**Background**

Builders of solvent filling, coating and powder packing machines need a servo motor for places where gas or dust is only an occasional hazard (Zone 2 and Zone 22). They buy under yearly contracts. A fitter must be able to swap a motor on site, on the existing mounting and cable. The machines need smooth torque at low speed.

**Goals**

- 3.2 N m at stall, 2.6 N m at 3,500 rpm (0.95 kW) and 10 N m at peak.
- Supply from the customer's 400 V three-phase drive, which gives 2.7 A continuously and 9 A at peak. It also stops the motor, so no brake is needed.
- Shaft loads of 500 N across, at the middle of the shaft end, and 1,400 N along it.
- Bearing life of 20,000 h at 500 N across and 3,500 rpm.
- 5,000 motors a year, at a factory cost of about €300 each.

**Constraints**

- No outside surface above 130 °C, inside gas class T4, in air of 5 to 40 °C on an aluminium plate of 305 x 305 x 12.7 mm.
- IP64.
- Mounting: 84 mm square face, pilot 80 j6 and 3 mm high, four 7 mm holes on a 100 mm circle, bolts tightened from behind.
- Shaft end: 19 k6 x 40 mm, 6 mm key, M6 centre thread.
- One M23 hybrid cable carries power, earth and a two-wire digital feedback line at 10 V. It must be able to leave to the front, the rear or either side.
- At most 165 mm behind the mounting face with the cable outlet forward, 90 mm above the shaft axis, and 4 kg.

We are a motor maker with machining, presswork, winding, moulding and electronics assembly. Our suppliers cover castings, forgings, extrusions, sheet metal, sintered parts, springs, rubber and surface treatment.

---

**What the brief asks of the motor**

Rated power is 2.6 N m x 366 rad/s = 0.95 kW. The side load acts 37.5 mm in front of the front bearing's middle, and the bearings stand 95 mm apart. The front one therefore carries 500 x 132.5 / 95 = 697 N and the rear one 197 N. The hard limits are heat and length.

**1. No sparks and a cool skin, rather than a flameproof shell**

A flameproof shell needs long, gauged gaps at the shaft and at every seam. That costs length and inspection on 5,000 motors a year, and Zone 2 doesn't require it. The motor instead has no brushes, buries its winding connections in resin, and is meant to keep dust out and stay below 130 °C.

**2. Torque within 165 mm**

A stack 65 mm long with a 45 mm bore needs a shear of 15.5 kPa on the bore for 3.2 N m. An induction motor cooled only by its skin reaches about 7 kPa. Its stack would be 144 mm long and its body about 235 mm. Magnets on the rotor win.

Ten poles and twelve teeth give 60 cogging steps a turn, 6° each. Two magnet rows set 3° apart cancel most of that, which serves smooth running at low speed.

Each tooth has 68 turns of 0.5 mm wire, and four coils in series make a phase. The torque constant is estimated at 1.42 N m/A with cold magnets. At 3,500 rpm the back-EMF is then 1.42 x 366 / √3 = 300 V, below the 400 V supply.

At about 120 °C the magnets lose some 11%, which leaves 1.27 N m/A: 2.7 A gives 3.4 N m, and 9 A gives 11.4 N m before saturation. A 58 mm stack would keep only 1.13 N m/A. Its 3.05 N m at 2.7 A would miss the stall torque, and its 10.2 N m at 9 A would leave only 2% for saturation. The 7 mm more cost magnet, sheet and about 0.25 kg, for which the brief has room. The temperatures of skin, winding and rear room given below are estimates for a 58 mm stack and must still be worked out for this one.

**3. Teeth wound one at a time**

In a one-piece stator the wire must enter through the slot mouth, which is only 1.3 mm wide here. A winding needle would need it wider, and that worsens cogging. So each tooth is its own stack, wound from outside and joined to the next by a dovetail. A ring-shaped circuit board joins the coils in star on 24 terminal pins.

**4. Getting 125 W out of the winding**

A phase has 45 m of wire, or 4.01 Ω cold. At stall with 2.7 A the loss is 3 x 2.7² x 4.01 = 88 W cold and about 125 W hot. The 3.2 N m asked for take 2.52 A, which makes about 109 W hot.

- The stator is shrunk into the housing with 0.1 mm of interference. At 20 °C this stresses the aluminium to at most 0.1/78 x 71,000 = 91 MPa. At 130 °C 0.016 mm of the nominal fit is left, which still holds about 90 N m against the 10 N m peak. That peak needs 0.002 mm, so the tolerances of bore and ring, still to be set, may take 0.014 mm in all.
- Epoxy fills the winding and the pockets between eight ribs in the housing's front. It leads heat to the flange and locks the stator.
- The stator's flux alternates at 292 Hz, so its sheets are 0.35 mm M270-35A. Sheets of 0.5 mm would double the eddy loss, (0.5/0.35)², and the skin has only about 8 K to spare. The rotor's flux is steady, so it has 0.5 mm M400-50A.

**5. A housing chosen for the cost aim**

Milled from bar, the housing starts as a 2.3 kg block. An extruded barrel needs a separate front, with one more seam to seal and align. At 5,000 a year and €300 a motor, die casting in A380 wins for housing, rear shield and rear cover. Flange, ribs and barrel are then one piece. The barrel's four corners are open, so a key reaches the mounting bolts.

**6. Shaft and bearings**

- The front bearing is a 6204, held both ways. With a capacity of about 12.7 kN its life is (12.7/0.697)³ million turns, or 29,000 h at 3,500 rpm. An inward thrust passes through the shaft's circlip; 1,400 N presses its groove with 46 MPa.
- The rear 6202 slides against a wave spring, so the shaft can grow with heat. It sits partly inside the resin ring of the winding, which saves 6 mm of length.
- The C45 shaft is stressed most at the 19.4 mm relief under the front bearing's rear edge: 17.7 N m there gives 25 MPa. Even if the notch raises that fourfold, 100 MPa stays below the 250 MPa or so that C45 endures in rotating bending.
- At 10 N m the output key is pressed with 16 MPa in the hub. The rotor sheets' tabs alone would see about 37 MPa, and their press fit helps them.

**7. A rotor that can't shed parts into a 0.6 mm gap**

Each magnet pulls outward with only 18 N at 3,500 rpm, which glue can hold. A loose chip would rub and heat, though, so a 0.4 mm glass band encloses all twenty. Aluminium rings at both ends give metal to drill for balance.

**8. Feedback in a hot room**

The rear room is estimated at 114 °C. That is too hot for many optical encoders, so a frameless resolver rated for 155 °C measures the angle. A small board with 125 °C parts turns its signals and the winding sensor's into the two-wire line.

**9. One cable, no chafed leads**

The bought M23 receptacle swivels through 310°. Three phase leads, an earth lead and the feedback pair pass a plastic bush into the rear shield. The phase leads end in a latching plug on a raised header that comes through the shield's web. They are long enough to plug in while the shield is open.

**10. Dust and earth at the seams**

FKM O-rings seal housing, shield, cover and connector, and a PTFE lip seals the shaft. The seam faces of housing and shield are turned and left bare, and four M3 screws draw them together to carry the earth path. A second earth screw stands outside.

**Making**

- Housing, shield, cover: die cast with 0.5° draft on the long outer faces and 0.5 mm of stock where they are machined. The housing's front is bored true to its stator seat.
- Stator and rotor sheets: stamped in compound dies from varnished strip and bonded into stacks.
- Tooth caps (PPS-GF40) and lead bush (PBT-GF30): injection moulded.
- Slot liners and phase separators: PEN film, cut; the liners are creased hot.
- Shaft: turned, milled, hardened under the seal, ground.
- Balance rings: turned from tube. Resolver clamp: stamped from stainless spring strip.
- Bought: bearings, seals, circlips, magnets, resolver, connector, plugs, terminals, screws.

**Assembly**

1. Stack, cap, line and wind each tooth. Join twelve into a ring; add separators, winding sensor and link board; solder.
2. Heat the housing to 180 °C, drop the stator in over its clocking key, and pour the resin with the flange down.
3. Build and balance the rotor and press on its rear bearing. Fit the front bearing and its circlip, then guide the rotor in from the rear and snap the second circlip onto the shaft.
4. Fit the shield, then the wired connector. Plug in the phases and screw down the earth lug.
5. Fit resolver, clamp and feedback board. Spin the shaft and store the resolver's offset. Close the cover.
6. Press in the shaft seal; fit key, outer earth screw and labels.

In service, the seal changes from the front, and four screws open the feedback room. The potted stator can't be rewound.

**Check against the brief**

- Stall and peak torque: to be tested on a hot motor, as the torque constant is an estimate. Hot, it gives 1.27 x 2.7 = 3.4 N m against 3.2, and 1.27 x 9 = 11.4 N m before saturation against 10.
- Rated torque and smooth running at low speed: to be tested; 2.6 N m takes 2.05 A when hot.
- Skin below 130 °C: to be tested, both at rated load and with 2.7 A held at stall; estimated at 122 °C at rated load for a 58 mm stack, and still to be estimated for 65 mm.
- IP64 and approval for Zones 2 and 22: to be tested.
- 500 N across: met, at most 100 MPa in the shaft's notches against about 250 MPa. Life of 20,000 h: to be tested; fatigue allows 29,000 h, but the grease may give out sooner in this heat, so its life at the bearings' temperature must be worked out before release.
- 1,400 N along: met at standstill for a push inward, with 46 MPa on the groove against some 300 MPa for C45, and a bearing that takes about 3,300 N endwise; a pull outward, which the bevelled circlip in the housing must hold, is to be tested. If 1,400 N acts at full speed together with the side load, front bearing life falls to roughly 1,000 h. A machine with steady thrust needs its own thrust bearing.
- Mounting face and shaft end: met as drawn, with 84 mm square, pilot 80 j6 x 3 mm and four 7 mm holes on 100 mm; 19 k6 x 40 mm, 6 mm key and M6. A 10 mm bolt head clears the barrel by 2.5 mm. The pilot's 0.019 mm band is about all our lathes hold, so every pilot is gauged.
- Cable and its directions: met to the rear and to both sides. Forward, the outlet's mouth stands only 93 mm behind the mounting plane; whether plug and cable bend fit there behind a tall plate is to be tested.
- Swap on site: four bolts and one M23 plug, and the offset comes stored in the motor; that the customer's drive reads the feedback line is to be tested.
- Length: met, 156.6 mm of 165 mm, over the cover's screw heads. Turned to the rear, the outlet reaches 173 mm.
- Height: met, 80.7 mm of 90 mm above the axis.
- Mass: estimated at 3.65 kg against 4 kg, to be weighed.
- €300: not costed; parts and labour must be added up before tooling is ordered. Die casting, a single tooth sheet, open winding and standard bought parts serve it.

Other weak spots: the feedback parts have about 11 K in hand by estimate, so the board must be measured in the heat test, with its own 1 W. The winding is estimated at 131 °C, about the usual limit of PET film. A liner that fails can let the winding arc to the iron near solvent vapour, so liners and separators are PEN film, which is good for 155 °C but costs more. Before release the liners must still pass a heat-ageing test.

design.py (build123d, millimetres) builds the pieces and their assembly, and ends with product, the parts list, where each made piece names the folder of its shop programs. Its other words: bodies: what moves as one, the first standing still; joins: how the copies of a body hold; joints: a tree, each at 0 in the pose drawn; holds_by: the pair that keeps a setting, or hand, or load; flexible: thin and springy; cables: drawn only; order: each copy with the way it comes from, and how far; show: about six seconds of the product at work; stands: false if it is held, hung or bolted down; mounted: what a wall, door or bench holds; in_place: wound, tied or threaded where it sits; carries: the load of its use; yearly: how many are made in a year; spec: the ratings, loads, sizes and flows of such a product; drives: what moves each axis; tools: tool points with their payload; tolerances: datums, sizes and fits that matter, by piece. Part 1 of 2:

FILE: design.py
"""Hazardous-area servo motor, 84 mm frame: 400 V, 10 poles, 12 teeth, one hybrid connector, no brake.

The motor's pieces are built about z, which runs back from the mounting face, with y up.
"""
import math

from build123d import *


# Housing
FRAME, FLANGE_T, FLANGE_CORNER = 84, 8, 5.5
PILOT_D, PILOT_H = 80, 3  # IEC 60072 flange FF100, pilot j6
BOLT_CIRCLE, BOLT_HOLE = 100, 7
RECESS_D, RECESS_FLOOR_D, RECESS_Z = 54.5, 52.5, 1.5  # floor and seal lie behind the shaft's shoulder, clear of a hub
BARREL_R, LAND_W, LAND_EDGES = 42.5, 51, (2.5, 1.5)  # the radii of a land's edge and root
SEAM_Z, SEAM_EDGE, FLANGE_BLEND = 120, 1.3, 0.5
SPIGOT_D, POTTED_Z = 78.4, 113.3  # the rear shield's seat, and the resin's level in front of it
DRAFT = 0.5  # of the long outer faces
POCKET_DRAFT, CORE_DRAFT, BOSS_DRAFT = 0.7, 1, 2.5  # of deep pockets, of windows, of bosses and posts
STOCK = 0.5  # on cast faces that are machined
NOSE, CAST_R = 0.5, 0.8  # radii in turned and in cast corners
RIBS, RIB_T, RIB_Z = 8, 2.4, 26.5  # ribs from the bearing boss to the barrel
CORE_R = (38.1, 38.93)  # the cast bore, at the ribs and at the rear
POCKET_R, POCKET_FLOOR_Z = (27.5, CORE_R[0]), 2.5  # between the ribs
STATOR_KEY_R, STATOR_KEY_H, STATOR_KEY_NOSE = 35.7, 7, (0.6, 1.5)  # the top rib rises into the fork of a tooth cap and clocks the stator
EARTH_X, EARTH_Z, EARTH_SEAT_Y, EARTH_SEAT_D = 20.5, 12.5, 41.7, 9
SHIELD_SCREWS = [(sx * 20.8, sy * 37) for sy in (1, -1) for sx in (1, -1)]
DOWEL_AT, DOWEL_D, DOWEL_L, DOWEL_SUNK, DOWEL_DEPTH = (16.2, -38.5), 2.5, 8, 5, 5.6  # clocks the rear shield

# Tapped holes as (thread, pitch, full thread, drilled depth)
SHIELD_TAP = (3, 0.5, 9, 10.5)
EARTH_TAP = (4, 0.7, 5.7, 6.8)
FOOT_TAP = (3, 0.5, 5.5, 6.4)
SMALL_TAP = (3, 0.5, 6.8, 8)
SHAFT_TAP = (6, 1, 16, 21)  # DIN 332 form D

# Bearings, circlips and seals
FRONT_BEARING, FRONT_BEARING_Z = (20, 47, 14, 28.6), 10.5  # 6204: bore, outside, width, inner ring
REAR_BEARING, REAR_BEARING_Z = (15, 35, 11, 21.4), 107  # 6202
FRONT_SHOULDER_Z, SHOULDER_D = FRONT_BEARING_Z + FRONT_BEARING[2], 41
BORE_CLIP_D, BORE_CLIP_T, BEVEL_D, BEVEL = 49.5, 1.75, 46.3, 15  # its bevel wedges the outer ring against the shoulder
BORE_GROOVE_D, BORE_GROOVE_Z = 50.7, FRONT_BEARING_Z + 0.15  # leaves the circlip 0.16 of take-up each way
SHAFT_CLIP = (19, 1.3, 1.2)  # DIN 471
WAVE_OD, WAVE_ID, WAVE_T, WAVE_H = 34.6, 29, 0.4, 1.7  # 3.8 high when free, 60 N as fitted
SEAL_W, SEAL_FIT = 7, 0.2
SHIELD_RING, COVER_RING, FOOT_RING = (75, 2), (69, 1.5), (19.5, 1.5)  # O-rings: bore, cord
SQUEEZE, GROOVE_SPREAD = 0.2, 4 / 3  # of a cord
SHIELD_LEAD_IN, COVER_LEAD_IN = (0.6, 1.7), (0.5, 1.4)  # each mouth is 0.4 wider than its O-ring stands
CREEP_RING, CREEP_SQUEEZE = (35, 1.5), 0.12  # greased; keeps the rear outer ring from turning and lets the wave spring slide it
SLIP, GRIP = 0.08, 0.02  # play of a spigot; interference of key, dowel and plugs
FRONT_SEAT_D, REAR_SEAT_D, FRONT_BORE_D = FRONT_BEARING[0] + 0.007, REAR_BEARING[0] + 0.005, FRONT_BEARING[1] - 0.005  # the middles of k5, k5 and K7, which leave the bearings play

# Stator: 12 segments, each with 68 turns of 0.5 wire; 1.27 N m/A when hot, and 8 ohm between two phases when cold
TEETH, STATOR_D, STATOR_BORE, SHRINK_FIT = 12, 78, 45, 0.1  # 0.04 of the fit is left at 100 C and 0.016 at 130 C, which still holds 90 N m
STACK_Z, STACK_L = 36, 65
STATOR_SHEET_T, STATOR_SHEETS = 0.35, 182  # thin, low-loss sheet helps to keep the skin under 130 C at rated speed; bonding varnish fills the rest of the stack
STACK_END, STATOR_SHEET_PITCH = STACK_Z + STACK_L, (STACK_L - STATOR_SHEET_T) / (STATOR_SHEETS - 1)
TOOTH_W, YOKE_X, TIP_X, TIP_W, TIP_EDGE_X = 7, 34, 24.5, 10.4, 23
PUNCH_R = 0.5
DOVETAIL_AT, DOVETAIL_NECK, DOVETAIL_HEAD, DOVETAIL_H, DOVETAIL_R, DOVETAIL_PLAY = 37.1, 1.4, 2.1, 1.3, 0.25, 0.01  # locks the ring shut
PEGS_X, PEG_D, PEG_L, PEG_HOLE = (24.3, 35.6), 1.2, 1.5, 1.3
FILM_T, LINER_LAP = 0.25, 2  # slot liners and phase separators; a liner runs on over the cap at both ends
LINER_WING, LINER_FLAP = 2.6, 3  # along the tooth's tip, and folded over the coil beside the separator
CAP_H, CAP_WALL, CAP_TIP, BRIDGE_R = 8.5, 1.3, (22.9, 9.4), 1.5
BRIDGE_H = LINER_LAP + BRIDGE_R
BOSS_SIZE, BOSS_H, FORK_W, FORK_FLOOR = (3.2, 3.4), 6, RIB_T + 0.1, 1.5  # two bosses take the terminals and form a fork
COIL_X, COIL_T = (24.8, 33.6), (2.45, 4.5)  # inner and outer end, and the coil's thickness there
TERMINAL_X, TERMINAL_Y, TERMINAL_D, TERMINAL_L, TERMINAL_HOLE, TERMINAL_OUT = 35.5, 3, 1, 8, 1.4, 0.7
TERMINAL_FIT = 0.01  # as much as the PPS bears; the pin holds by its barbs, which are not drawn
WIRE_D, WRAP_TURNS, WRAP_NOTCH = 0.55, 3, 2.6  # each end of a coil is wrapped round its terminal and dip soldered
SEPARATOR_R, SEPARATOR_SIZE, SEPARATOR_CORNER = 29.2, (11.4, STACK_L + 6), 1
SENSOR_ANGLE, SENSOR_R, SENSOR_H, SENSOR_D, SENSOR_L = -75, 28.3, 4, 1.8, 5  # lies against the end turns of two phases
SLEEVE_R, SLEEVE_D, SLEEVE_BORE, SLEEVE_HOLE, SLEEVE_L = 25.6, 2.4, 1.7, 2.7, 28  # stands in the resin and leads the sensor's pair through the shield
SLEEVE_H = SENSOR_H + SENSOR_R - SLEEVE_R
BOARD_T, BOARD_HOLE = 1.6, 3.2
LINK_Z, LINK_OD, LINK_ID = STACK_END + CAP_H, 77, 46
TERMINAL_FOOT = CAP_H + BOARD_T + TERMINAL_OUT - TERMINAL_L
PHASE_R, PHASE_ANGLE, PHASE_PITCH, PHASE_PIN, PHASE_HOLE, PHASE_TAIL = 29.5, 56, 4.2, 1.14, 1.7, 0.4
PHASE_SOCKET_H, PHASE_WALL, PHASE_SUNK, PHASE_PLAY = 26, 0.9, 8, 0.05  # the raised header reaches through the shield's web
PHASE_PLUG = (13.2, 4.2, 14)  # passes the lead bush, and ends 9 inside the open rear
LATCH_W, LATCH_T, LATCH_GAP, LATCH_L, BARB = 4, 0.7, 1, 11, (0.45, 1.5)
PHASE_PLUG_Z = LINK_Z + BOARD_T + PHASE_SOCKET_H - PHASE_SUNK
TOOTH_ANGLES = [90 + k * 360 / TEETH for k in range(TEETH)]
HALF_PITCH = 180 / TEETH

# Rotor
POLES, ROWS, SKEW = 10, 2, 3  # two bonded packs; the second is turned over, which sets its row half a cogging period on
CORE_D, CORE_BORE, CORE_FIT = 38, 24, 0.06
LAMINATION_T = 0.5  # the rotor's flux is steady
SHEETS = round(STACK_L / LAMINATION_T)
MAGNET_T, MAGNET_L, MAGNET_GAP, BAND_T = 2.5, 32, 1.4, 0.4  # leaves a running gap of 0.6
SPACER_W, SPACER_H = 1.2, 0.8  # ribs that place the magnets
TAB_PLAY, TAB_DEPTH = 0.06, 0.7  # tabs that clock packs and resolver in the shaft's grooves
RING_T = 3  # balance rings
MAGNET_D = CORE_D + 2 * MAGNET_T
MAGNET_ANGLES = [90 + side * SKEW / 2 + k * 360 / POLES for side in (1, -1) for k in range(POLES)]

# Shaft
END_D, END_L = 19, 40  # IEC 60072 shaft end, k6
KEY_W, KEY_L, KEYWAY_DEPTH, KEY_Z = 6, 32, 3.5, -20  # DIN 6885 A
CENTRE_D, CENTRE_BORE, CENTRE_DEPTH = 9.6, 6.4, 5  # DIN 332 form D
END_K6, SHOULDER_LEAD_IN = 0.008, (0.15, 0.5)  # the middle of k6; the edge that the seal's lip passes
COLLAR_D, STEP_D, NECK_D, TAIL_D = 27, 19.5, 14.4, 11.98
CLOCK_W, CLOCK_DEPTH = 3, 0.85  # grooves in line with the key
RELIEF_W, RELIEF_DEPTH = 1.5, 0.3  # at ground shoulders
NUT_D, NUT_PITCH, NUT_H, NUT_AF = 10, 0.75, 5, 16
TAIL_END, TAIL_CENTRE_D = 144.5, 3

# Rear shield and cover
SHIELD_END, BLOCK_W, LUG_W, LUG_EDGES = 152, 58.5, 35, (2.2, 1)
REAR_EDGE, BLOCK_CHAMFER, BLOCK_CHAMFER_Y = 1.8, 1.2, 32
WEB_Z, SPIGOT_Z, SPIGOT_BORE, HUB_D, HUB_HOLE = 123, 114, 70, 43.4, 28
ROOM_D, COVER_SEAT_D, COVER_SPIGOT_L = 71, 72, 5
WINDOWS = [(PHASE_ANGLE, 28.6, (10, 17.4)), (SENSOR_ANGLE, 27.2, (9, 12))]  # for phase header and sensor lead: angle, radius, size
PRY_W, PRY_DEPTH, PRY_Y = 8, 1.2, 37.4  # notches for a blade under two ears of the cover, outside its O-ring
RESOLVER_D, RESOLVER_BORE, RESOLVER_ROTOR_D, RESOLVER_HUB, RESOLVER_L, RESOLVER_SEAT_Z = 37, 21, 20.2, 12, 16, 130  # size 15
RESOLVER_END = WEB_Z + RESOLVER_L
RESOLVER_SLOT, RESOLVER_TAB = (6.2, 0.8), (6, 8)  # slots in its rim for the clamp's tabs; start and length of the tab in its hub
POST_R, POST_ANGLE, POST_D, CLAMP_PINCH = 24, 25, 7, 0.4
POSTS = [(sx * POST_R * math.cos(math.radians(POST_ANGLE)), sy * POST_R * math.sin(math.radians(POST_ANGLE))) for sy in (1, -1) for sx in (1, -1)]
CLAMP_OD, CLAMP_ID, CLAMP_T, CLAMP_EAR, CLAMP_Z = 48, 38.4, 0.8, 8, RESOLVER_END - RESOLVER_SLOT[1] - CLAMP_PINCH
TAB_W, TAB_R = 6, 16.5  # the clamp's two tabs press with 75 N in all
STANDOFF_L, STANDOFF_AF, STANDOFF_STUD, STANDOFF_DEPTH = 7, 5.5, 6, 4.5
FEEDBACK_Z, FEEDBACK_D, FEEDBACK_W = CLAMP_Z + CLAMP_T + STANDOFF_L, 60, 40
FEEDBACK_CUT = 24.5  # one corner is cut off over the phase plug
SOCKET_DEPTH, SOCKET_H, SOCKET_PITCH, PLUG_OUT = 4, 4.2, 1.25, 2.5  # side entry, on the lands of JST GH
LINE_X, RESOLVER_X, SENSOR_X, SOCKET_Y = 4, -5, 7, FEEDBACK_W / 2 - 0.8  # the three sockets' mouths
LUG_AT, LUG_Z, LUG_BOSS_D, LUG_RIB_W = (-20.5, 22.5), 135, 9, 6  # inner earth point, clear of the cover's seat
LUG_ANGLE, LUG_T, LUG_REACH, LUG_TUBE = 30, 0.8, 12, 3.4
FOOT_RIB_W, FOOT_RIB_Y = 6, 32.4  # under the connector's screws
COVER_D, COVER_T, COVER_EAR, COVER_STEP_D, COVER_WALL, BODY_L = 75.5, 2.2, 7, 66, 2, 155
COVER_BORE = 65
COVER_SCREWS = [(25.2, 31.5), (-25.2, 31.5), (13, -36.8), (-13, -36.8)]
PRY_EARS = [(0, 37), (0, -37)]
M3_CLEAR, REAR_CORE, FRONT_CORE = 3.4, (3, 2.6, 9), (4.4, 3.6, 18)  # the long holes are cored from both ends (mouth, end, depth) and drilled through

# Connector: M23 x 1 angled receptacle, 8 places, on a flange with a 19.8 hole pattern
CONNECTOR_Z, PAD_Y, PAD_W, PAD_CORNER, LEAD_WAY_D = 133, 40.5, 27, 3.2, 17.2
BUSH_BORE, BUSH_D, BUSH_L, BUSH_RIM, BUSH_SEAT = 15.2, 17, 5, (18.2, 0.9), (18.5, 1)  # lines the way for the leads
FOOT_W, FOOT_T, FOOT_TOP, FOOT_PITCH = 25.7, 5.4, 7.6, 19.8
NECK_OD, NECK_TOP = 21.5, 11.4
FOOT_PAD_W, FOOT_PAD_OUT, FOOT_PAD_H, FOOT_LUG_TOP, LID_SEAM = 7.5, 0.4, 1, 11.2, 0.25
NECK_BORE, SWIVEL_D, SWIVEL_L = 17, 19.5, 3
ELBOW_W, ELBOW_TOP, MOUTH_H, MOUTH_Y = 28, 40.2, 25.7, -40
ELBOW_ROWS = [  # y, width, bottom, top, lower and upper corner
    (-21.5, 25.6, 12.8, 38.4, 12.6, 12.6), (-18, 26.8, 11.9, 39.2, 9.5, 11.5), (-13, 27.6, 11.5, 39.9, 5.5, 8.5), (-7, 28, 11.4, 40.2, 3.5, 5.5), (0, 28, 11.4, 40.2, 3, 4.5)]
MOUTH_D, THREAD_D, COLLAR_OD, INSERT_D = 21.2, 23, 26.6, 19.4
INSERT_FACE, INSERT_BACK, CONTACT_BACK, PIN_CIRCLE = -28.5, -17, -13, 6
POWER_PIN, SIGNAL_PIN = (2, 3, -39), (1, 2, -35)  # pin, body, tip
PHASE_PLACES, SIGNAL_PLACES, EMPTY_PLACES = (30, 90, 150), (200, 248), (292, 340)
BARRIERS, BARRIER_T, BARRIER_H, EARTH_COLLAR = (0, 60, 120, 180), 0.5, 0.8, (4.8, 6.4)
FOOT_SCREWS = [(sx * FOOT_PITCH / 2, sy * FOOT_PITCH / 2) for sy in (-1, 1) for sx in (-1, 1)]

# Labels
LABEL_T, PLATE_SIZE, PLATE_CORNER, PLATE_Z = 0.2, (80, 41.5), 3, 71
STICKER_D, STICKER_X, STICKER_Z = 16, 13.5, 24

ABOVE = (Align.CENTER, Align.CENTER, Align.MIN)
BELOW = (Align.CENTER, Align.CENTER, Align.MAX)


def slope(degrees):
    return math.tan(math.radians(degrees))


def polar(radius, degrees):
    return radius * math.cos(math.radians(degrees)), radius * math.sin(math.radians(degrees))


def turned(point, degrees):
    return polar(math.hypot(*point), degrees + math.degrees(math.atan2(point[1], point[0])))


def inset(z):
    """How far the draft has taken the outer faces in at z."""
    return z * slope(DRAFT)


def outline(points):
    """A face through points (x, y), or (x, y, radius) where the corner is round."""
    with BuildSketch(mode=Mode.PRIVATE) as sketch:
        with BuildLine():
            Polyline([p[:2] for p in points], close=True)
        make_face()
        for x, y, radius in (p for p in points if len(p) == 3):
            fillet(sketch.vertices().sort_by_distance((x, y, 0))[0], radius)
    return sketch.sketch


def section(points):
    """A half section through points (r, z), ready to revolve about z."""
    return Plane.XZ * outline(points)


def bore(points):
    """The section of all that lies between a profile and the axis."""
    return section([(0, points[0][1]), *points, (0, points[-1][1])])


def drafted(sketch, amount, degrees):
    """A sketch raised along z, with sides that lean in."""
    foot = sketch.bounding_box().min.Z
    with BuildPart(mode=Mode.PRIVATE) as prism:
        extrude(sketch, amount=amount, dir=(0, 0, 1))
        draft([f for f in prism.faces() if abs(f.normal_at().Z) < 0.5], Plane.XY.offset(foot), degrees)
    return prism.part


def drilled(d, depth):
    """The profile of a blind hole with a 140 degree point, going down from z = 0."""
    return [(d / 2, 1), (d / 2, -depth), (0, -depth - d / 2 * slope(20))]


def tapped_hole(tap):
    d, pitch, thread, depth = tap
    with BuildPart(mode=Mode.PRIVATE) as hole:
        revolve(section([(0, 0), (d / 2, 0), (d / 2, -thread), ((d - pitch) / 2, -thread), *drilled(d - pitch, depth)[1:]]), Axis.Z)
    return hole.part


def groove(ring, seat_d):
    """Root radius and width of the groove in a spigot for an O-ring."""
    return seat_d / 2 - (1 - SQUEEZE) * ring[1], round(GROOVE_SPREAD * ring[1], 1)


def top_plane(x, y, z):
    """A plane through a point, facing up."""
    return Plane((x, y, z), x_dir=(1, 0, 0), z_dir=(0, 1, 0))


def barrel_outline(z, top_w, side_w, edge):
    """The round barrel with its four lands."""
    half, radius = FRAME / 2 - inset(z), BARREL_R - inset(z)
    low_w = LAND_W - 2 * inset(z)
    with BuildSketch(mode=Mode.PRIVATE) as sketch:
        Circle(radius)
        Rectangle(2 * half, 2 * half, mode=Mode.INTERSECT)
        Rectangle(2 * half, side_w)
        Rectangle(top_w, half, align=(Align.CENTER, Align.MIN))
        Rectangle(low_w, half, align=(Align.CENTER, Align.MAX))
        fillet([v for v in sketch.vertices() if math.hypot(v.X, v.Y) > radius + 0.1], edge[0])
        fillet([v for v in sketch.vertices() if abs(math.hypot(v.X, v.Y) - radius) < 1e-4], edge[1])
    return sketch.sketch


# ---------------------------------------------------------------- housing

HOUSING_FRONT_BORE = [  # recess, seal and bearing seat, shoulder
    (RECESS_D / 2, -PILOT_H), (RECESS_FLOOR_D / 2, RECESS_Z, NOSE), (FRONT_BORE_D / 2 + 0.3, RECESS_Z), (FRONT_BORE_D / 2, RECESS_Z + 0.8),
    (FRONT_BORE_D / 2, FRONT_SHOULDER_Z, NOSE), (SHOULDER_D / 2, FRONT_SHOULDER_Z), (SHOULDER_D / 2, RIB_Z)]
HOUSING_REAR_BORE = [  # lead-in, shield's seat, stator seat, shoulder
    (SPIGOT_D / 2 + SHIELD_LEAD_IN[0], SEAM_Z), (SPIGOT_D / 2, SEAM_Z - SHIELD_LEAD_IN[1]), (SPIGOT_D / 2, POTTED_Z + 0.6), (STATOR_D / 2, POTTED_Z),
    (STATOR_D / 2, STACK_Z), (POCKET_R[1] - 0.5, STACK_Z)]
BORE_GROOVE = [  # its front flank is bevelled like the circlip
    *[(d / 2, FRONT_BEARING_Z - BORE_CLIP_T + (d - BEVEL_D) / 2 * slope(BEVEL)) for d in (BEVEL_D, BORE_GROOVE_D)], (BORE_GROOVE_D / 2, BORE_GROOVE_Z), (BEVEL_D / 2, BORE_GROOVE_Z)]
HOUSING_PILOT = [(PILOT_D / 2 - 0.6, -PILOT_H), (PILOT_D / 2, 0.6 - PILOT_H), (PILOT_D / 2, 0, NOSE), (FRAME * 0.71, 0)]


def housing_hollow():
    """The cast bore with the pockets between the ribs, less the stator's key"""
    with BuildPart(mode=Mode.PRIVATE) as hollow:
        with BuildSketch(Plane.XY.offset(RIB_Z)) as pockets:
            Circle(POCKET_R[1])
            Circle(POCKET_R[0], mode=Mode.SUBTRACT)
            with PolarLocations(POCKET_R[1], RIBS, start_angle=90):
                Rectangle(POCKET_R[1], RIB_T, mode=Mode.SUBTRACT)
            fillet(pockets.vertices(), 2)
        extrude(amount=POCKET_FLOOR_Z - RIB_Z, taper=POCKET_DRAFT)
        fillet(hollow.edges().group_by(Axis.Z)[0], 1)
        revolve(bore([(CORE_R[0], RIB_Z), (CORE_R[1], SEAM_Z + STOCK)]), Axis.Z)
        with BuildPart(mode=Mode.SUBTRACT) as key:
            with BuildSketch(Plane.XY.offset(RIB_Z)):
                with Locations((0, STATOR_KEY_R)):
                    Rectangle(RIB_T, STATOR_D / 2 - STATOR_KEY_R, align=(Align.CENTER, Align.MIN))
            extrude(amount=STATOR_KEY_H, taper=1.5)
            top = key.faces().sort_by(Axis.Z)[-1]
            chamfer(top.edges().filter_by(Axis.Y), *STATOR_KEY_NOSE, reference=top)
    return hollow.part


def housing_casting():
    """The housing as it leaves the die, which parts at the mounting face."""
    front, rear, floor = -PILOT_H - STOCK, SEAM_Z + STOCK, RECESS_Z - STOCK
    seat = FRONT_BEARING[1] / 2 - STOCK
    with BuildPart(mode=Mode.PRIVATE) as casting:
        with BuildSketch() as flange:
            RectangleRounded(FRAME, FRAME, FLANGE_CORNER)
        extrude(amount=FLANGE_T, taper=DRAFT)
        extrude(flange.sketch, amount=-STOCK, taper=5)
        add(drafted(barrel_outline(0, LAND_W, LAND_W, LAND_EDGES), rear, DRAFT))
        fillet(casting.edges().group_by(Axis.Z)[-1], SEAM_EDGE)
        add(flange_blend())
        revolve(bore([(PILOT_D / 2 + STOCK, front), (PILOT_D / 2 + 1.4 * STOCK, -STOCK)]), Axis.Z)
        revolve(bore([(RECESS_D / 2 - STOCK, front), (RECESS_FLOOR_D / 2 - STOCK, floor, CAST_R), (seat + 0.1, floor), (seat - 0.4, FRONT_SHOULDER_Z - STOCK, CAST_R),
                      (SHOULDER_D / 2 - STOCK, FRONT_SHOULDER_Z - STOCK), (SHOULDER_D / 2 - STOCK - 0.2, RIB_Z)]), Axis.Z, mode=Mode.SUBTRACT)
        add(housing_hollow(), mode=Mode.SUBTRACT)
    return casting.part


def flange_blend():
    """The radius between flange and barrel, in the four open corners."""
    with BuildPart(mode=Mode.PRIVATE) as blend:
        Box(2 * FRAME, 2 * FRAME, FLANGE_T, align=ABOVE)
        add(drafted(barrel_outline(0, LAND_W, LAND_W, LAND_EDGES), FLANGE_T + 2 * FLANGE_BLEND, DRAFT))
        fillet([e for e in blend.edges().filter_by_position(Axis.Z, FLANGE_T - 0.01, FLANGE_T + 0.01) if e.length < FRAME], FLANGE_BLEND)
        with BuildSketch():
            RectangleRounded(FRAME, FRAME, FLANGE_CORNER)
        extrude(amount=FLANGE_T + 2 * FLANGE_BLEND, taper=DRAFT, mode=Mode.INTERSECT)
    return blend.part


def make_housing():
    front, rear, rim = -PILOT_H - 2 * STOCK, SEAM_Z + 2 * STOCK, HOUSING_PILOT[-1][0]
    with BuildPart() as housing:
        add(housing_casting())
        revolve(section([(0, front), (0, -PILOT_H), *HOUSING_PILOT, (rim, front)]), Axis.Z, mode=Mode.SUBTRACT)
        revolve(bore(HOUSING_FRONT_BORE), Axis.Z, mode=Mode.SUBTRACT)
        revolve(bore([(rim, rear), (rim, SEAM_Z), *HOUSING_REAR_BORE]), Axis.Z, mode=Mode.SUBTRACT)
        revolve(section(BORE_GROOVE), Axis.Z, mode=Mode.SUBTRACT)
        with Locations((0, 0, STACK_Z)):  # relief at the stator's shoulder
            Cylinder(STATOR_D / 2 + RELIEF_DEPTH, RELIEF_W, align=ABOVE, mode=Mode.SUBTRACT)
        with PolarLocations(BOLT_CIRCLE / 2, 4, start_angle=45):
            Cylinder(BOLT_HOLE / 2, 3 * FLANGE_T, mode=Mode.SUBTRACT)
        with Locations([(x, y, SEAM_Z) for x, y in SHIELD_SCREWS]):
            add(tapped_hole(SHIELD_TAP), mode=Mode.SUBTRACT)
        with Locations((*DOWEL_AT, SEAM_Z)):
            add(revolve(section([(0, 1), *drilled(DOWEL_D - GRIP, DOWEL_DEPTH)]), Axis.Z, mode=Mode.PRIVATE), mode=Mode.SUBTRACT)
        with Locations(top_plane(EARTH_X, EARTH_SEAT_Y, EARTH_Z)):  # bare seat for the earth screw
            Cylinder(EARTH_SEAT_D / 2, 1, align=ABOVE, mode=Mode.SUBTRACT)
            add(tapped_hole(EARTH_TAP), mode=Mode.SUBTRACT)
    return housing.part


# ---------------------------------------------------------------- rear shield and cover

SPRING_SEAT_Z = REAR_BEARING_Z + REAR_BEARING[2] + WAVE_H
COVER_SPIGOT_Z = SHIELD_END - COVER_SPIGOT_L
SHIELD_RING_Z, COVER_RING_Z, CREEP_RING_Z = SEAM_Z - 3.4, SHIELD_END - 2.6, REAR_BEARING_Z + REAR_BEARING[2] / 2
CREEP_GROOVE = (REAR_BEARING[1] / 2 + (1 - CREEP_SQUEEZE) * CREEP_RING[1], GROOVE_SPREAD * CREEP_RING[1])  # root radius, width
SHIELD_SPIGOT = [((SPIGOT_D - SLIP) / 2 - 0.5, SPIGOT_Z), ((SPIGOT_D - SLIP) / 2, SPIGOT_Z + 0.5), ((SPIGOT_D - SLIP) / 2, SEAM_Z, NOSE), (FRAME * 0.62, SEAM_Z)]
SHIELD_BEARING_BORE = [  # the outer ring slides in it
    (REAR_BEARING[1] / 2 + 0.5, REAR_BEARING_Z), (REAR_BEARING[1] / 2 + 0.01, REAR_BEARING_Z + 0.5), (REAR_BEARING[1] / 2 + 0.01, SPRING_SEAT_Z, NOSE),
    (HUB_HOLE / 2, SPRING_SEAT_Z), (HUB_HOLE / 2, WEB_Z + STOCK)]
SHIELD_RESOLVER_BORE = [(RESOLVER_D / 2 + 0.7, RESOLVER_SEAT_Z), (RESOLVER_D / 2 + 0.01, RESOLVER_SEAT_Z - 0.7), (RESOLVER_D / 2 + 0.01, WEB_Z, NOSE), (HUB_HOLE / 2, WEB_Z)]
SHIELD_COVER_BORE = [
    (COVER_SEAT_D / 2 + COVER_LEAD_IN[0], SHIELD_END), (COVER_SEAT_D / 2, SHIELD_END - COVER_LEAD_IN[1]), (COVER_SEAT_D / 2, COVER_SPIGOT_Z - 0.5, NOSE), (FOOT_RIB_Y, COVER_SPIGOT_Z - 0.5)]
COVER_SPIGOT = [((COVER_SEAT_D - SLIP) / 2 - 0.5, COVER_SPIGOT_Z), ((COVER_SEAT_D - SLIP) / 2, COVER_SPIGOT_Z + 0.5), ((COVER_SEAT_D - SLIP) / 2, SHIELD_END, NOSE), (FRAME * 0.54, SHIELD_END)]


def shield_casting():
    """The rear shield as it leaves the die, which parts at the seam."""
    seam, rear, spigot, hub = SEAM_Z - STOCK, SHIELD_END + STOCK, SPIGOT_Z - STOCK, REAR_BEARING_Z - STOCK
    bearing, resolver = REAR_BEARING[1] / 2 - STOCK, RESOLVER_D / 2 - STOCK
    with BuildPart(mode=Mode.PRIVATE) as casting:
        add(drafted(Pos(0, 0, seam) * barrel_outline(seam, BLOCK_W, LUG_W, LUG_EDGES), rear - seam, DRAFT))
        fillet(casting.edges().group_by(Axis.Z)[-1], REAR_EDGE)
        with BuildSketch(Plane.XZ.offset(-BLOCK_CHAMFER_Y)):  # the block's two front edges
            with Locations([(side * BLOCK_W / 2, seam) for side in (1, -1)]):
                RegularPolygon(BLOCK_CHAMFER + STOCK, 4)
        extrude(amount=-FRAME / 2, mode=Mode.SUBTRACT)
        revolve(bore([(SPIGOT_D / 2 + STOCK - 0.1, spigot), (SPIGOT_D / 2 + STOCK + 0.1, seam)]), Axis.Z)
        revolve(section([(HUB_D / 2 - 0.2, spigot), (HUB_D / 2, SEAM_Z, CAST_R), (SPIGOT_BORE / 2, SEAM_Z, CAST_R), (SPIGOT_BORE / 2 + 0.4, spigot)]), Axis.Z, mode=Mode.SUBTRACT)
        revolve(bore([(HUB_D / 2 - 0.4, hub), (HUB_D / 2 - 0.2, spigot)]), Axis.Z)
        revolve(section([(HUB_D / 2 - 0.2, rear), (HUB_D / 2 - 0.2, RESOLVER_SEAT_Z), (HUB_D / 2, WEB_Z, CAST_R), (ROOM_D / 2 - 0.3, WEB_Z, CAST_R), (ROOM_D / 2 + 0.2, rear)]), Axis.Z, mode=Mode.SUBTRACT)
        revolve(bore([(bearing + 0.1, hub), (bearing - 0.3, SPRING_SEAT_Z - STOCK, CAST_R), (HUB_HOLE / 2 - STOCK, SPRING_SEAT_Z - STOCK), (HUB_HOLE / 2 - STOCK - 0.2, WEB_Z + STOCK),
                      (resolver - 0.2, WEB_Z + STOCK, CAST_R), (resolver + 0.1, RESOLVER_SEAT_Z), (HUB_D / 2, RESOLVER_SEAT_Z), (HUB_D / 2, rear)]), Axis.Z, mode=Mode.SUBTRACT)
        for places, d, top in ((POSTS, POST_D - 0.6, CLAMP_Z + STOCK), ([LUG_AT], LUG_BOSS_D - 1, LUG_Z + STOCK)):  # posts for the resolver's clamp, earth boss
            with Locations([(x, y, WEB_Z - STOCK) for x, y in places]):
                Cone(d / 2 + (top - WEB_Z) * slope(BOSS_DRAFT), d / 2, top - WEB_Z + STOCK, align=ABOVE)
        with BuildSketch(Plane.XY.offset(WEB_Z - STOCK)):  # ties the earth boss to the wall
            with Locations(Location(LUG_AT, math.degrees(math.atan2(*LUG_AT[::-1])))):
                Rectangle(LUG_BOSS_D - 2, LUG_RIB_W, align=(Align.MIN, Align.CENTER))
        extrude(amount=LUG_Z - WEB_Z, taper=CORE_DRAFT)
        with BuildSketch(Plane.XY.offset(WEB_Z - STOCK)):  # ribs that take the connector's screws
            with Locations([(side * FOOT_PITCH / 2, FOOT_RIB_Y) for side in (1, -1)]):
                RectangleRounded(FOOT_RIB_W + 1, 5, 1.5, align=(Align.CENTER, Align.MIN))
        extrude(amount=COVER_SPIGOT_Z - WEB_Z + STOCK, taper=1)
        with BuildSketch(Plane.XY.offset(WEB_Z + 1)):
            for angle, radius, size in WINDOWS:
                with PolarLocations(radius, 1, start_angle=angle):
                    RectangleRounded(*size, 1.5)
        extrude(amount=SEAM_Z - WEB_Z - 2, taper=CORE_DRAFT, mode=Mode.SUBTRACT)
        with BuildSketch(Plane.XY.offset(rear)):  # pry notches
            with PolarLocations(PRY_Y, 2, start_angle=90):
                RectangleRounded(PRY_W, PRY_W, 1, align=(Align.MIN, Align.CENTER))
        extrude(amount=-PRY_DEPTH - STOCK, taper=BOSS_DRAFT, mode=Mode.SUBTRACT)
        with Locations([(x, y, rear) for x, y in SHIELD_SCREWS]):
            Cone(REAR_CORE[1] / 2, REAR_CORE[0] / 2, REAR_CORE[2], align=BELOW, mode=Mode.SUBTRACT)
        with Locations([(x, y, seam) for x, y in SHIELD_SCREWS]):
            Cone(FRONT_CORE[0] / 2, FRONT_CORE[1] / 2, FRONT_CORE[2], align=ABOVE, mode=Mode.SUBTRACT)
        with Locations((*DOWEL_AT, seam)):  # wide enough for a cast hole's scatter
            Cone(DOWEL_D / 2 + 0.4, DOWEL_D / 2 + 0.25, DOWEL_L - DOWEL_SUNK + 2 * STOCK, align=ABOVE, mode=Mode.SUBTRACT)
    return casting.part


def make_rear_shield():
    rim, front = SHIELD_SPIGOT[-1][0], REAR_BEARING_Z - 2 * STOCK
    root, width = groove(SHIELD_RING, SPIGOT_D)
    with BuildPart() as shield:
        add(shield_casting())
        revolve(section([(0, front), (0, REAR_BEARING_Z), (HUB_D / 2 + 1, REAR_BEARING_Z), (HUB_D / 2 + 1, SPIGOT_Z), *SHIELD_SPIGOT, (rim, front)]), Axis.Z, mode=Mode.SUBTRACT)
        revolve(bore(SHIELD_BEARING_BORE), Axis.Z, mode=Mode.SUBTRACT)
        revolve(bore(SHIELD_RESOLVER_BORE[:-1]), Axis.Z, mode=Mode.SUBTRACT)
        revolve(bore([(rim, SHIELD_END + 2 * STOCK), (rim, SHIELD_END), *SHIELD_COVER_BORE[:-1]]), Axis.Z, mode=Mode.SUBTRACT)
        with BuildSketch(Plane.XZ):
            with Locations((root, SHIELD_RING_Z)):
                Rectangle(SHIELD_RING[1], width, align=(Align.MIN, Align.CENTER))
            with Locations((CREEP_GROOVE[0], CREEP_RING_Z)):
                Rectangle(CREEP_RING[1], CREEP_GROOVE[1], align=(Align.MAX, Align.CENTER))
        revolve(axis=Axis.Z, mode=Mode.SUBTRACT)
        with Locations([(x, y, SEAM_Z) for x, y in SHIELD_SCREWS]):
            Cylinder(M3_CLEAR / 2, SHIELD_END - SEAM_Z, align=ABOVE, mode=Mode.SUBTRACT)
        with Locations([(x, y, CLAMP_Z) for x, y in POSTS]):  # the posts end short, so that the clamp is sprung over the resolver
            Cylinder(POST_D / 2, 1, align=ABOVE, mode=Mode.SUBTRACT)
            add(tapped_hole(SMALL_TAP), mode=Mode.SUBTRACT)
        with Locations((*LUG_AT, LUG_Z)):
            Cylinder(LUG_BOSS_D / 2, 1, align=ABOVE, mode=Mode.SUBTRACT)
            add(tapped_hole(EARTH_TAP), mode=Mode.SUBTRACT)
        with Locations([(x, y, SHIELD_END) for x, y in COVER_SCREWS]):
            add(tapped_hole(SMALL_TAP), mode=Mode.SUBTRACT)
        with BuildSketch(top_plane(0, PAD_Y, CONNECTOR_Z)):  # the connector's seat
            RectangleRounded(PAD_W, PAD_W, PAD_CORNER)
        extrude(amount=1, mode=Mode.SUBTRACT)
        with Locations(top_plane(0, PAD_Y, CONNECTOR_Z)):
            Cylinder(LEAD_WAY_D / 2, PAD_Y - FOOT_RIB_Y + STOCK, align=BELOW, mode=Mode.SUBTRACT)
            Cylinder(BUSH_SEAT[0] / 2, BUSH_SEAT[1], align=BELOW, mode=Mode.SUBTRACT)
            with Locations(FOOT_SCREWS):
                add(tapped_hole(FOOT_TAP), mode=Mode.SUBTRACT)
    return shield.part


def cover_casting():
    """The cover as it leaves the die, which parts at its rim."""
    face, spigot, back = SHIELD_END - STOCK, COVER_SPIGOT_Z - STOCK, SHIELD_END + COVER_T
    with BuildPart(mode=Mode.PRIVATE) as casting:
        with BuildSketch(Plane.XY.offset(face)) as plate:
            Circle(COVER_D / 2)
            with Locations(COVER_SCREWS + PRY_EARS):
                Circle(COVER_EAR / 2)
            fillet([v for v in plate.vertices() if abs(v.Y) > 1], 1.5)
        extrude(amount=back - face, taper=3)
        revolve(bore([(COVER_STEP_D / 2 + 1.5, back), (COVER_STEP_D / 2, BODY_L)]), Axis.Z)
        revolve(bore([(COVER_SEAT_D / 2 + STOCK - 0.1, spigot), (COVER_SEAT_D / 2 + STOCK + 0.1, face)]), Axis.Z)
        revolve(bore([(COVER_BORE / 2 + 0.4, spigot), (COVER_BORE / 2, BODY_L - COVER_WALL, 1)]), Axis.Z, mode=Mode.SUBTRACT)
        with Locations([(x, y, face) for x, y in COVER_SCREWS]):
            Cone(M3_CLEAR / 2 - 0.05, M3_CLEAR / 2 + 0.15, back - face, align=ABOVE, mode=Mode.SUBTRACT)
    return casting.part


def make_rear_cover():
    root, width = groove(COVER_RING, COVER_SEAT_D)
    front = COVER_SPIGOT_Z - 2 * STOCK
    with BuildPart() as cover:
        add(cover_casting())
        revolve(section([(0, front), (0, COVER_SPIGOT_Z), *COVER_SPIGOT, (COVER_SPIGOT[-1][0], front)]), Axis.Z, mode=Mode.SUBTRACT)
        with BuildSketch(Plane.XZ):
            with Locations((root, COVER_RING_Z)):
                Rectangle(COVER_RING[1], width, align=(Align.MIN, Align.CENTER))
        revolve(axis=Axis.Z, mode=Mode.SUBTRACT)
    return cover.part


# ---------------------------------------------------------------- rotor

CORE_END, SEAT_END, THREAD_Z = STACK_END + RING_T, REAR_BEARING_Z + REAR_BEARING[2] + 0.5, RESOLVER_END - 1
GROUND_END_D, COLLAR_R = END_D + END_K6, (COLLAR_D + CORE_FIT) / 2
SHAFT_FRONT = [  # shaft end, its shoulder, seal track and bearing seat, collar
    (GROUND_END_D / 2 - 0.5, -END_L), (GROUND_END_D / 2, 0.5 - END_L), (GROUND_END_D / 2, 0), (FRONT_SEAT_D / 2 - SHOULDER_LEAD_IN[0], 0), (FRONT_SEAT_D / 2, SHOULDER_LEAD_IN[1]),
    (FRONT_SEAT_D / 2, FRONT_SHOULDER_Z), (COLLAR_R - 0.3, FRONT_SHOULDER_Z), (COLLAR_R, FRONT_SHOULDER_Z + 0.8), (COLLAR_R, STACK_Z)]
SHAFT_REAR = [  # from the tail: thread, resolver seat, neck, bearing seat, step, core seat
    (NUT_D / 2 - 0.6, TAIL_END), (NUT_D / 2, TAIL_END - 0.6), (NUT_D / 2, THREAD_Z), (TAIL_D / 2 - 0.3, THREAD_Z), (TAIL_D / 2, THREAD_Z - 0.5), (TAIL_D / 2, WEB_Z),
    (NECK_D / 2, WEB_Z), (NECK_D / 2, SEAT_END + 0.8), (REAR_SEAT_D / 2, SEAT_END), (REAR_SEAT_D / 2, REAR_BEARING_Z), (STEP_D / 2, REAR_BEARING_Z),
    (STEP_D / 2, CORE_END + 1, NOSE), (CORE_BORE / 2 - 0.4, CORE_END + 1), ((CORE_BORE + CORE_FIT) / 2, CORE_END), ((CORE_BORE + CORE_FIT) / 2, STACK_Z), (COLLAR_R, STACK_Z)]
SHAFT_GROOVES = [  # root diameter, front flank, width
    (END_D - RELIEF_DEPTH, -RELIEF_W, RELIEF_W),
    (SHAFT_CLIP[0], FRONT_BEARING_Z - SHAFT_CLIP[1], SHAFT_CLIP[1]),
    (FRONT_BEARING[0] - 2 * RELIEF_DEPTH, FRONT_SHOULDER_Z - RELIEF_W, RELIEF_W),
    (CORE_BORE - 2 * RELIEF_DEPTH, STACK_Z, RELIEF_W),
    (REAR_BEARING[0] - 2 * RELIEF_DEPTH, REAR_BEARING_Z, RELIEF_W),
    (TAIL_D - 2 * RELIEF_DEPTH, WEB_Z, RELIEF_W),
    (NUT_D - 1.2, THREAD_Z, RELIEF_W)]
CLOCK_GROOVES = [  # floor's height, and the middles of the two round ends; both run out to the rear
    (CORE_BORE / 2 - CLOCK_DEPTH, STACK_Z, CORE_END + 1), (RESOLVER_HUB / 2 - CLOCK_DEPTH, WEB_Z + RESOLVER_TAB[0] - 1, THREAD_Z)]
RING_EDGE, RING_LEAD_IN = 0.3, 0.4


def make_shaft():
    with BuildPart() as shaft:
        revolve(bore([*SHAFT_FRONT, *SHAFT_REAR[-2::-1]]), Axis.Z)
        with BuildSketch(Plane.XZ):
            for root, z, width in SHAFT_GROOVES:
                with Locations((root / 2, z)):
                    Rectangle(1, width, align=Align.MIN)
        revolve(axis=Axis.Z, mode=Mode.SUBTRACT)
        with Locations(Plane((0, 0, -END_L), z_dir=(0, 0, -1))):  # tapped centre hole
            add(tapped_hole(SHAFT_TAP), mode=Mode.SUBTRACT)
            Cylinder(CENTRE_BORE / 2, CENTRE_DEPTH, align=BELOW, mode=Mode.SUBTRACT)
            Cone(0, CENTRE_D / 2, CENTRE_D / 2 / slope(30), align=BELOW, mode=Mode.SUBTRACT)
        with Locations((0, 0, TAIL_END)):  # centre for grinding
            Cone(0, TAIL_CENTRE_D / 2, TAIL_CENTRE_D / 2 / slope(30), align=BELOW, mode=Mode.SUBTRACT)
        with BuildSketch(top_plane(0, END_D / 2 - KEYWAY_DEPTH, KEY_Z)):
            SlotOverall(KEY_L, KEY_W - GRIP, rotation=90)
        extrude(amount=KEY_W, mode=Mode.SUBTRACT)
        for floor, start, end in CLOCK_GROOVES:
            with BuildSketch(top_plane(0, floor, (start + end) / 2)):
                SlotCenterToCenter(end - start, CLOCK_W, rotation=90)
            extrude(amount=CLOCK_W, mode=Mode.SUBTRACT)
    return shaft.part


def keyed_bore(d):
    """A bore with a tab at the top, which runs in one of the shaft's grooves."""
    with BuildSketch(mode=Mode.PRIVATE) as hole:
        Circle(d / 2)
        with Locations((0, d / 2 - TAB_DEPTH)):
            RectangleRounded(CLOCK_W - TAB_PLAY, CLOCK_W, 0.25, align=(Align.CENTER, Align.MIN), mode=Mode.SUBTRACT)
    return hole.sketch


def make_rotor_lamination():
    with BuildPart() as sheet:
        with BuildSketch():
            Circle(CORE_D / 2)
            with PolarLocations(CORE_D / 2, POLES, start_angle=90 + SKEW / 2 + 180 / POLES):
                RectangleRounded(2 * SPACER_H, SPACER_W, 0.3)
            add(keyed_bore(CORE_BORE), mode=Mode.SUBTRACT)
        extrude(amount=LAMINATION_T)
    return sheet.part


def make_magnet():
    with BuildPart() as magnet:
        with BuildSketch():
            Circle(MAGNET_D / 2)
            Circle(CORE_D / 2 + 0.03, mode=Mode.SUBTRACT)  # glue line
            with Locations((MAGNET_GAP / 2 / math.sin(math.pi / POLES), 0)):
                Polygon((0, 0), polar(MAGNET_D, -180 / POLES), polar(MAGNET_D, 180 / POLES), align=None, mode=Mode.INTERSECT)
        extrude(amount=MAGNET_L)
    return magnet.part


def make_ring(bore_d, outside_d, width):
    with BuildPart() as ring:
        Cylinder(outside_d / 2, width, align=ABOVE)
        Cylinder(bore_d / 2, width, align=ABOVE, mode=Mode.SUBTRACT)
    return ring.part


def make_rotor_band():
    return make_ring(MAGNET_D, MAGNET_D + 2 * BAND_T, STACK_L)


def balance_ring(bore_d):
    inner, outer = bore_d / 2, MAGNET_D / 2
    side = [(inner, RING_LEAD_IN), (inner + RING_LEAD_IN, 0), (outer - RING_EDGE, 0), (outer, RING_EDGE)]
    with BuildPart() as ring:
        revolve(section([*side, *[(r, RING_T - z) for r, z in side[::-1]]]), Axis.Z)
    return ring.part


def make_front_balance_ring():
    """Goes on the collar from the front, so that it doesn't pass the knurl."""
    return balance_ring(COLLAR_D)


def make_rear_balance_ring():
    return balance_ring(CORE_BORE)


# ---------------------------------------------------------------- stator, with a tooth along x

TIP_SLOPE = math.degrees(math.atan2((TIP_W - TOOTH_W) / 2, TIP_X - TIP_EDGE_X))
LINER_YOKE = YOKE_X * slope(HALF_PITCH) - 0.6 * FILM_T - TOOTH_W / 2  # the liner's leg along the yoke ends at the separator
TERMINALS = [(TERMINAL_X, side * TERMINAL_Y) for side in (-1, 1)]


def joint(angle, play):
    """A segment's joint from the yoke outward: a dovetail on one side, its groove on the other."""
    neck, head, high = DOVETAIL_NECK / 2 - play, DOVETAIL_HEAD / 2 - play, DOVETAIL_H - play
    return [*[(*turned((DOVETAIL_AT + x, y), angle), DOVETAIL_R) for x, y in ((-neck, 0), (-head, high), (head, high), (neck, 0))], polar(STATOR_D, angle)]


def make_stator_lamination():
    flank = [(TIP_EDGE_X - 3, TIP_W / 2), (TIP_EDGE_X, TIP_W / 2, PUNCH_R), (TIP_X, TOOTH_W / 2, PUNCH_R), (YOKE_X, TOOTH_W / 2, PUNCH_R), (YOKE_X, YOKE_X * slope(HALF_PITCH))]
    with BuildPart() as sheet:
        with BuildSketch():
            add(outline([*[(x, -y, *r) for x, y, *r in flank], *joint(-HALF_PITCH, 0), *joint(HALF_PITCH, DOVETAIL_PLAY)[::-1], *flank[::-1]]))
            Circle((STATOR_D + SHRINK_FIT) / 2, mode=Mode.INTERSECT)
            Circle(STATOR_BORE / 2, mode=Mode.SUBTRACT)
            with Locations([(x, 0) for x in PEGS_X]):
                Circle(PEG_HOLE / 2, mode=Mode.SUBTRACT)
        extrude(amount=STATOR_SHEET_T)
    return sheet.part


def make_slot_liner():
    """Lines the slot on the +y side of a tooth, whose stack runs from z = 0 up: wing, floor, leg and flap."""
    tip, root, top = Vector(TIP_X, TOOTH_W / 2), Vector(YOKE_X, TOOTH_W / 2), Vector(YOKE_X, TOOTH_W / 2 + LINER_YOKE)
    with BuildPart() as liner:
        with BuildSketch(Plane.XY.offset(-LINER_LAP)):
            with BuildLine():
                FilletPolyline(tip + polar(LINER_WING, 180 - TIP_SLOPE), tip, root, top, top - polar(LINER_FLAP, HALF_PITCH), radius=2 * FILM_T)
                offset(amount=FILM_T, side=Side.LEFT)
            make_face()
        extrude(amount=STACK_L + 2 * LINER_LAP, dir=(0, 0, 1))
    return liner.part


def make_phase_separator():
    with BuildPart() as strip:
        with BuildSketch():
            RectangleRounded(*SEPARATOR_SIZE, SEPARATOR_CORNER)
        extrude(amount=FILM_T)
    return strip.part

def make_tooth_cap():
    """Stands on a stack's end on two pegs. Its walls and the bridge that the wire turns over carry the tooth's outline on, so that the liners lap them."""
    tip_x, tip_w = CAP_TIP
    tip = [(tip_x, tip_w / 2), (TIP_X - (tip_w - TOOTH_W) / 2 / slope(TIP_SLOPE), tip_w / 2), (TIP_X, TOOTH_W / 2)]
    from_yoke = (Align.MIN, Align.CENTER)
    with BuildPart() as cap:
        with BuildSketch(mode=Mode.PRIVATE) as walls:
            add(outline([*[(x, -y) for x, y in tip], *tip[::-1]]))
            with Locations((YOKE_X, 0)):
                RectangleRounded(CAP_WALL, TOOTH_W + 2 * LINER_YOKE - 0.6, 0.4, align=from_yoke)
        for wall in walls.faces():
            add(drafted(wall, CAP_H, 1))
        with BuildSketch(Plane.YZ.offset(TIP_X - CAP_WALL / 2)) as bridge:
            Rectangle(TOOTH_W, BRIDGE_H, align=(Align.CENTER, Align.MIN))
            fillet(bridge.vertices().group_by(Axis.Y)[-1], BRIDGE_R)
        extrude(amount=YOKE_X - TIP_X + CAP_WALL)
        for side in (1, -1):
            with BuildSketch(mode=Mode.PRIVATE) as boss:
                with Locations((YOKE_X + CAP_WALL / 2, side * (FORK_W + BOSS_SIZE[1]) / 2)):
                    RectangleRounded(BOSS_SIZE[0] - CAP_WALL / 2, BOSS_SIZE[1], 0.4, align=from_yoke)
            add(drafted(boss.sketch, BOSS_H, 1))
        with BuildSketch():  # the fork's floor, over the outer peg
            with Locations((YOKE_X + CAP_WALL / 2, 0)):
                Rectangle(BOSS_SIZE[0] - CAP_WALL, 2 * TERMINAL_Y, align=from_yoke)
        extrude(amount=FORK_FLOOR)
        with BuildSketch(Plane.XY.offset(BOSS_H)):  # the wire leaves through the wall
            with Locations(TERMINALS):
                Rectangle(2 * BOSS_SIZE[0], WRAP_NOTCH)
        extrude(amount=CAP_H - BOSS_H, taper=-1, mode=Mode.SUBTRACT)
        with Locations([(x, y, TERMINAL_FOOT) for x, y in TERMINALS]):
            Cylinder((TERMINAL_D - TERMINAL_FIT) / 2, BOSS_H, align=ABOVE, mode=Mode.SUBTRACT)
        with Locations([(x, 0, 0) for x in PEGS_X]):
            Cone(PEG_D / 2 - 0.08, PEG_D / 2, PEG_L, align=BELOW)
    return cap.part


def make_terminal():
    with BuildPart() as pin:
        Cylinder(TERMINAL_D / 2, TERMINAL_L, align=ABOVE)
        chamfer(pin.edges().filter_by(GeomType.CIRCLE), 0.35 * TERMINAL_D)
    return pin.part


def coil_turns(hollow):
    """The turns round a tooth; the stack runs from z = 0 up."""
    inner = (TOOTH_W + 2 * FILM_T, STACK_L + 2 * BRIDGE_H)
    with BuildPart(mode=Mode.PRIVATE) as turns:
        for x, thick in zip(COIL_X, COIL_T):
            with BuildSketch(Plane.YZ.offset(x)):
                with Locations((0, STACK_L / 2)):
                    RectangleRounded(inner[0] + 2 * thick, inner[1] + 2 * thick, BRIDGE_R + thick)
        loft(ruled=True)
        if hollow:
            with BuildSketch(Plane.YZ):
                with Locations((0, STACK_L / 2)):
                    RectangleRounded(*inner, BRIDGE_R)
            extrude(amount=STATOR_D, mode=Mode.SUBTRACT)
    return turns.part


def coil_ends():
    """Start and finish with their wraps, over a stack's end at z = 0."""
    with BuildPart(mode=Mode.PRIVATE) as ends:
        with Locations([(x, y, BOSS_H) for x, y in TERMINALS]):
            Cylinder(TERMINAL_D / 2 + WIRE_D, WRAP_TURNS * WIRE_D, align=ABOVE)
        with BuildSketch(Plane.YZ.offset(TERMINAL_X)):
            with Locations([(y, BOSS_H + WRAP_TURNS * WIRE_D / 2) for _, y in TERMINALS]):
                Circle(WIRE_D / 2)
        extrude(amount=COIL_X[1] - WIRE_D - TERMINAL_X)
    return ends.part


def make_coil():
    with BuildPart() as coil:
        add(coil_turns(hollow=True))
        with Locations((0, 0, STACK_L)):
            add(coil_ends())
        with Locations([(x, y, STACK_L + BOSS_H) for x, y in TERMINALS]):
            Cylinder(TERMINAL_D / 2, CAP_H, align=ABOVE, mode=Mode.SUBTRACT)
    return coil.part


def wound_end():
    """The mandrel, and all of the winding that stands out of a stack's end at z = 0; the resin in the slots and between the liners is not drawn"""
    with BuildPart(mode=Mode.PRIVATE) as end:
        Cylinder(STATOR_BORE / 2, STACK_Z, align=ABOVE)
        with BuildSketch():
            RegularPolygon(YOKE_X + CAP_WALL / 2, TEETH, major_radius=False, rotation=HALF_PITCH)
        extrude(amount=LINER_LAP)
        with PolarLocations(0, TEETH):
            add(make_tooth_cap())
            with Locations((0, 0, -STACK_L)):
                add(coil_turns(hollow=False))
        with PolarLocations(SEPARATOR_R, TEETH, start_angle=HALF_PITCH):
            Box(SEPARATOR_SIZE[0], FILM_T, SEPARATOR_SIZE[1] - STACK_L)
    return end.part


def make_front_potting():
    """The housing's front wall is its floor: it fills the pockets, locks the stator to the ribs and leads heat to the flange. The mandrel seals on the bearing boss."""
    with BuildPart() as resin:
        add(housing_hollow())
        split(bisect_by=Plane.XY.offset(STACK_Z), keep=Keep.BOTTOM)
        with Locations(Location((0, 0, STACK_Z), (180, 0, 0))):
            add(wound_end(), mode=Mode.SUBTRACT)
    return resin.part


def make_rear_potting():
    """From the stack's end at z = 0; it covers the link board, and the terminals' tips by 1.5."""
    with BuildPart() as resin:
        Cylinder(STATOR_D / 2 - GRIP, POTTED_Z - STACK_END, align=ABOVE)
        add(wound_end(), mode=Mode.SUBTRACT)
        with PolarLocations(0, TEETH):
            add(coil_ends(), mode=Mode.SUBTRACT)
        with Locations([(x, y, TERMINAL_FOOT) for x, y in TERMINAL_PLACES]):
            Cylinder(TERMINAL_D / 2, TERMINAL_L, align=ABOVE, mode=Mode.SUBTRACT)
        with Locations((0, 0, CAP_H)):
            add(make_ring(LINK_ID, LINK_OD, BOARD_T), mode=Mode.SUBTRACT)
        with Locations(PHASE_AT):
            with Locations((0, 0, CAP_H + BOARD_T)):
                add(extrude(phase_outline(PHASE_WALL), CAP_H, mode=Mode.PRIVATE), mode=Mode.SUBTRACT)
        with Locations([(*pin, CAP_H) for pin in PHASE_PINS]):
            Cylinder(PHASE_HOLE / 2, PHASE_TAIL, align=BELOW, mode=Mode.SUBTRACT)
        with Locations(SENSOR_AT):  # the sensor, the bend of its leads and their sleeve
            add(make_sensor(), mode=Mode.SUBTRACT)
            with Locations((0, 0, -SLEEVE_BORE / 4)):
                Box(SENSOR_R - SLEEVE_R + SLEEVE_BORE / 2, SLEEVE_BORE, SLEEVE_H - SENSOR_H + SLEEVE_BORE / 2, align=(Align.MAX, Align.CENTER, Align.MIN), mode=Mode.SUBTRACT)
        with Locations((*SLEEVE_AT, SLEEVE_H)):
            Cylinder(SLEEVE_D / 2, CAP_H, align=ABOVE, mode=Mode.SUBTRACT)
    return resin.part


TERMINAL_PLACES = [turned(terminal, angle) for angle in TOOTH_ANGLES for terminal in TERMINALS]
PHASE_AT = Location(polar(PHASE_R, PHASE_ANGLE), PHASE_ANGLE - 90)
PHASE_PINS = [turned((PHASE_R, k * PHASE_PITCH), PHASE_ANGLE) for k in (1, 0, -1)]  # V, U, W
SENSOR_AT, SLEEVE_AT = Location((*polar(SENSOR_R, SENSOR_ANGLE), SENSOR_H), SENSOR_ANGLE), polar(SLEEVE_R, SENSOR_ANGLE)


def make_link_board():
    with BuildPart() as board:
        with BuildSketch():
            Circle(LINK_OD / 2)
            Circle(LINK_ID / 2, mode=Mode.SUBTRACT)
            for places, d in ((TERMINAL_PLACES, TERMINAL_HOLE), (PHASE_PINS, PHASE_HOLE), ([SLEEVE_AT], SLEEVE_HOLE)):
                with Locations(places):
                    Circle(d / 2, mode=Mode.SUBTRACT)
        extrude(amount=BOARD_T)
    return board.part


def make_sensor():
    with BuildPart() as sensor:
        with BuildSketch(Plane.YZ):
            Circle(SENSOR_D / 2)
        extrude(amount=SENSOR_L)
    return sensor.part


def phase_outline(wall):
    """The plug with its latch, which keys it, seen along the pins; with play and a wall round it."""
    more = 2 * (PHASE_PLAY + wall)
    with BuildSketch(mode=Mode.PRIVATE) as plan:
        Rectangle(PHASE_PLUG[0] + more, PHASE_PLUG[1] + more)
        Rectangle(LATCH_W + more, PHASE_PLUG[1] / 2 + LATCH_GAP + LATCH_T + more / 2, align=(Align.CENTER, Align.MAX))
    return plan.sketch


BARB_Z = PHASE_SUNK - PHASE_WALL - PHASE_PLAY


def make_phase_socket():
    floor = PHASE_SOCKET_H - PHASE_SUNK
    with BuildPart() as socket:
        extrude(phase_outline(PHASE_WALL), PHASE_SOCKET_H)
        extrude(Pos(0, 0, floor) * phase_outline(0), PHASE_SUNK, mode=Mode.SUBTRACT)
        chamfer(socket.faces().sort_by(Axis.Z)[-1].inner_wires()[0].edges(), 0.4)
        with Locations((0, 0, floor + BARB_Z + PHASE_PLAY)):  # window for the barb
            Box(LATCH_W + 2 * PHASE_PLAY, PHASE_PLUG[0], BARB[1] + 2 * PHASE_PLAY, align=(Align.CENTER, Align.MAX, Align.MAX), mode=Mode.SUBTRACT)
        with Locations((0, 0, -BOARD_T - PHASE_TAIL)):
            with GridLocations(PHASE_PITCH, 0, 3, 1):
                Box(PHASE_PIN, PHASE_PIN, BOARD_T + PHASE_TAIL + PHASE_SOCKET_H - 1.5, align=ABOVE)
    return socket.part


def make_phase_plug():
    side = -PHASE_PLUG[1] / 2
    inner, outer = side - LATCH_GAP, side - LATCH_GAP - LATCH_T
    with BuildPart() as plug:
        Box(*PHASE_PLUG, align=ABOVE)
        with BuildSketch(Plane.YZ):  # the latch
            add(outline([(side, 0), (side, 1), (inner, 1), (inner, LATCH_L), (outer, LATCH_L), (outer, BARB_Z), (outer - BARB[0], BARB_Z), (outer, BARB_Z - BARB[1]), (outer, 0)]))
        extrude(amount=LATCH_W / 2, both=True)
        with GridLocations(PHASE_PITCH, 0, 3, 1):
            Box(PHASE_PIN, PHASE_PIN, PHASE_SUNK, align=ABOVE, mode=Mode.SUBTRACT)
    return plug.part


# ---------------------------------------------------------------- feedback

def make_resolver_stator():
    with BuildPart() as stator:
        outer, inner = RESOLVER_D / 2, RESOLVER_BORE / 2
        revolve(section([(inner, 1), (outer - 3, 1), (outer - 3, 0), (outer - 0.4, 0), (outer, 0.4), (outer, RESOLVER_L), (outer - 3, RESOLVER_L), (outer - 3, RESOLVER_L - 1), (inner, RESOLVER_L - 1)]), Axis.Z)
        with Locations((0, 0, RESOLVER_L)):
            Box(RESOLVER_SLOT[0], RESOLVER_D + 1, RESOLVER_SLOT[1], align=BELOW, mode=Mode.SUBTRACT)
    return stator.part
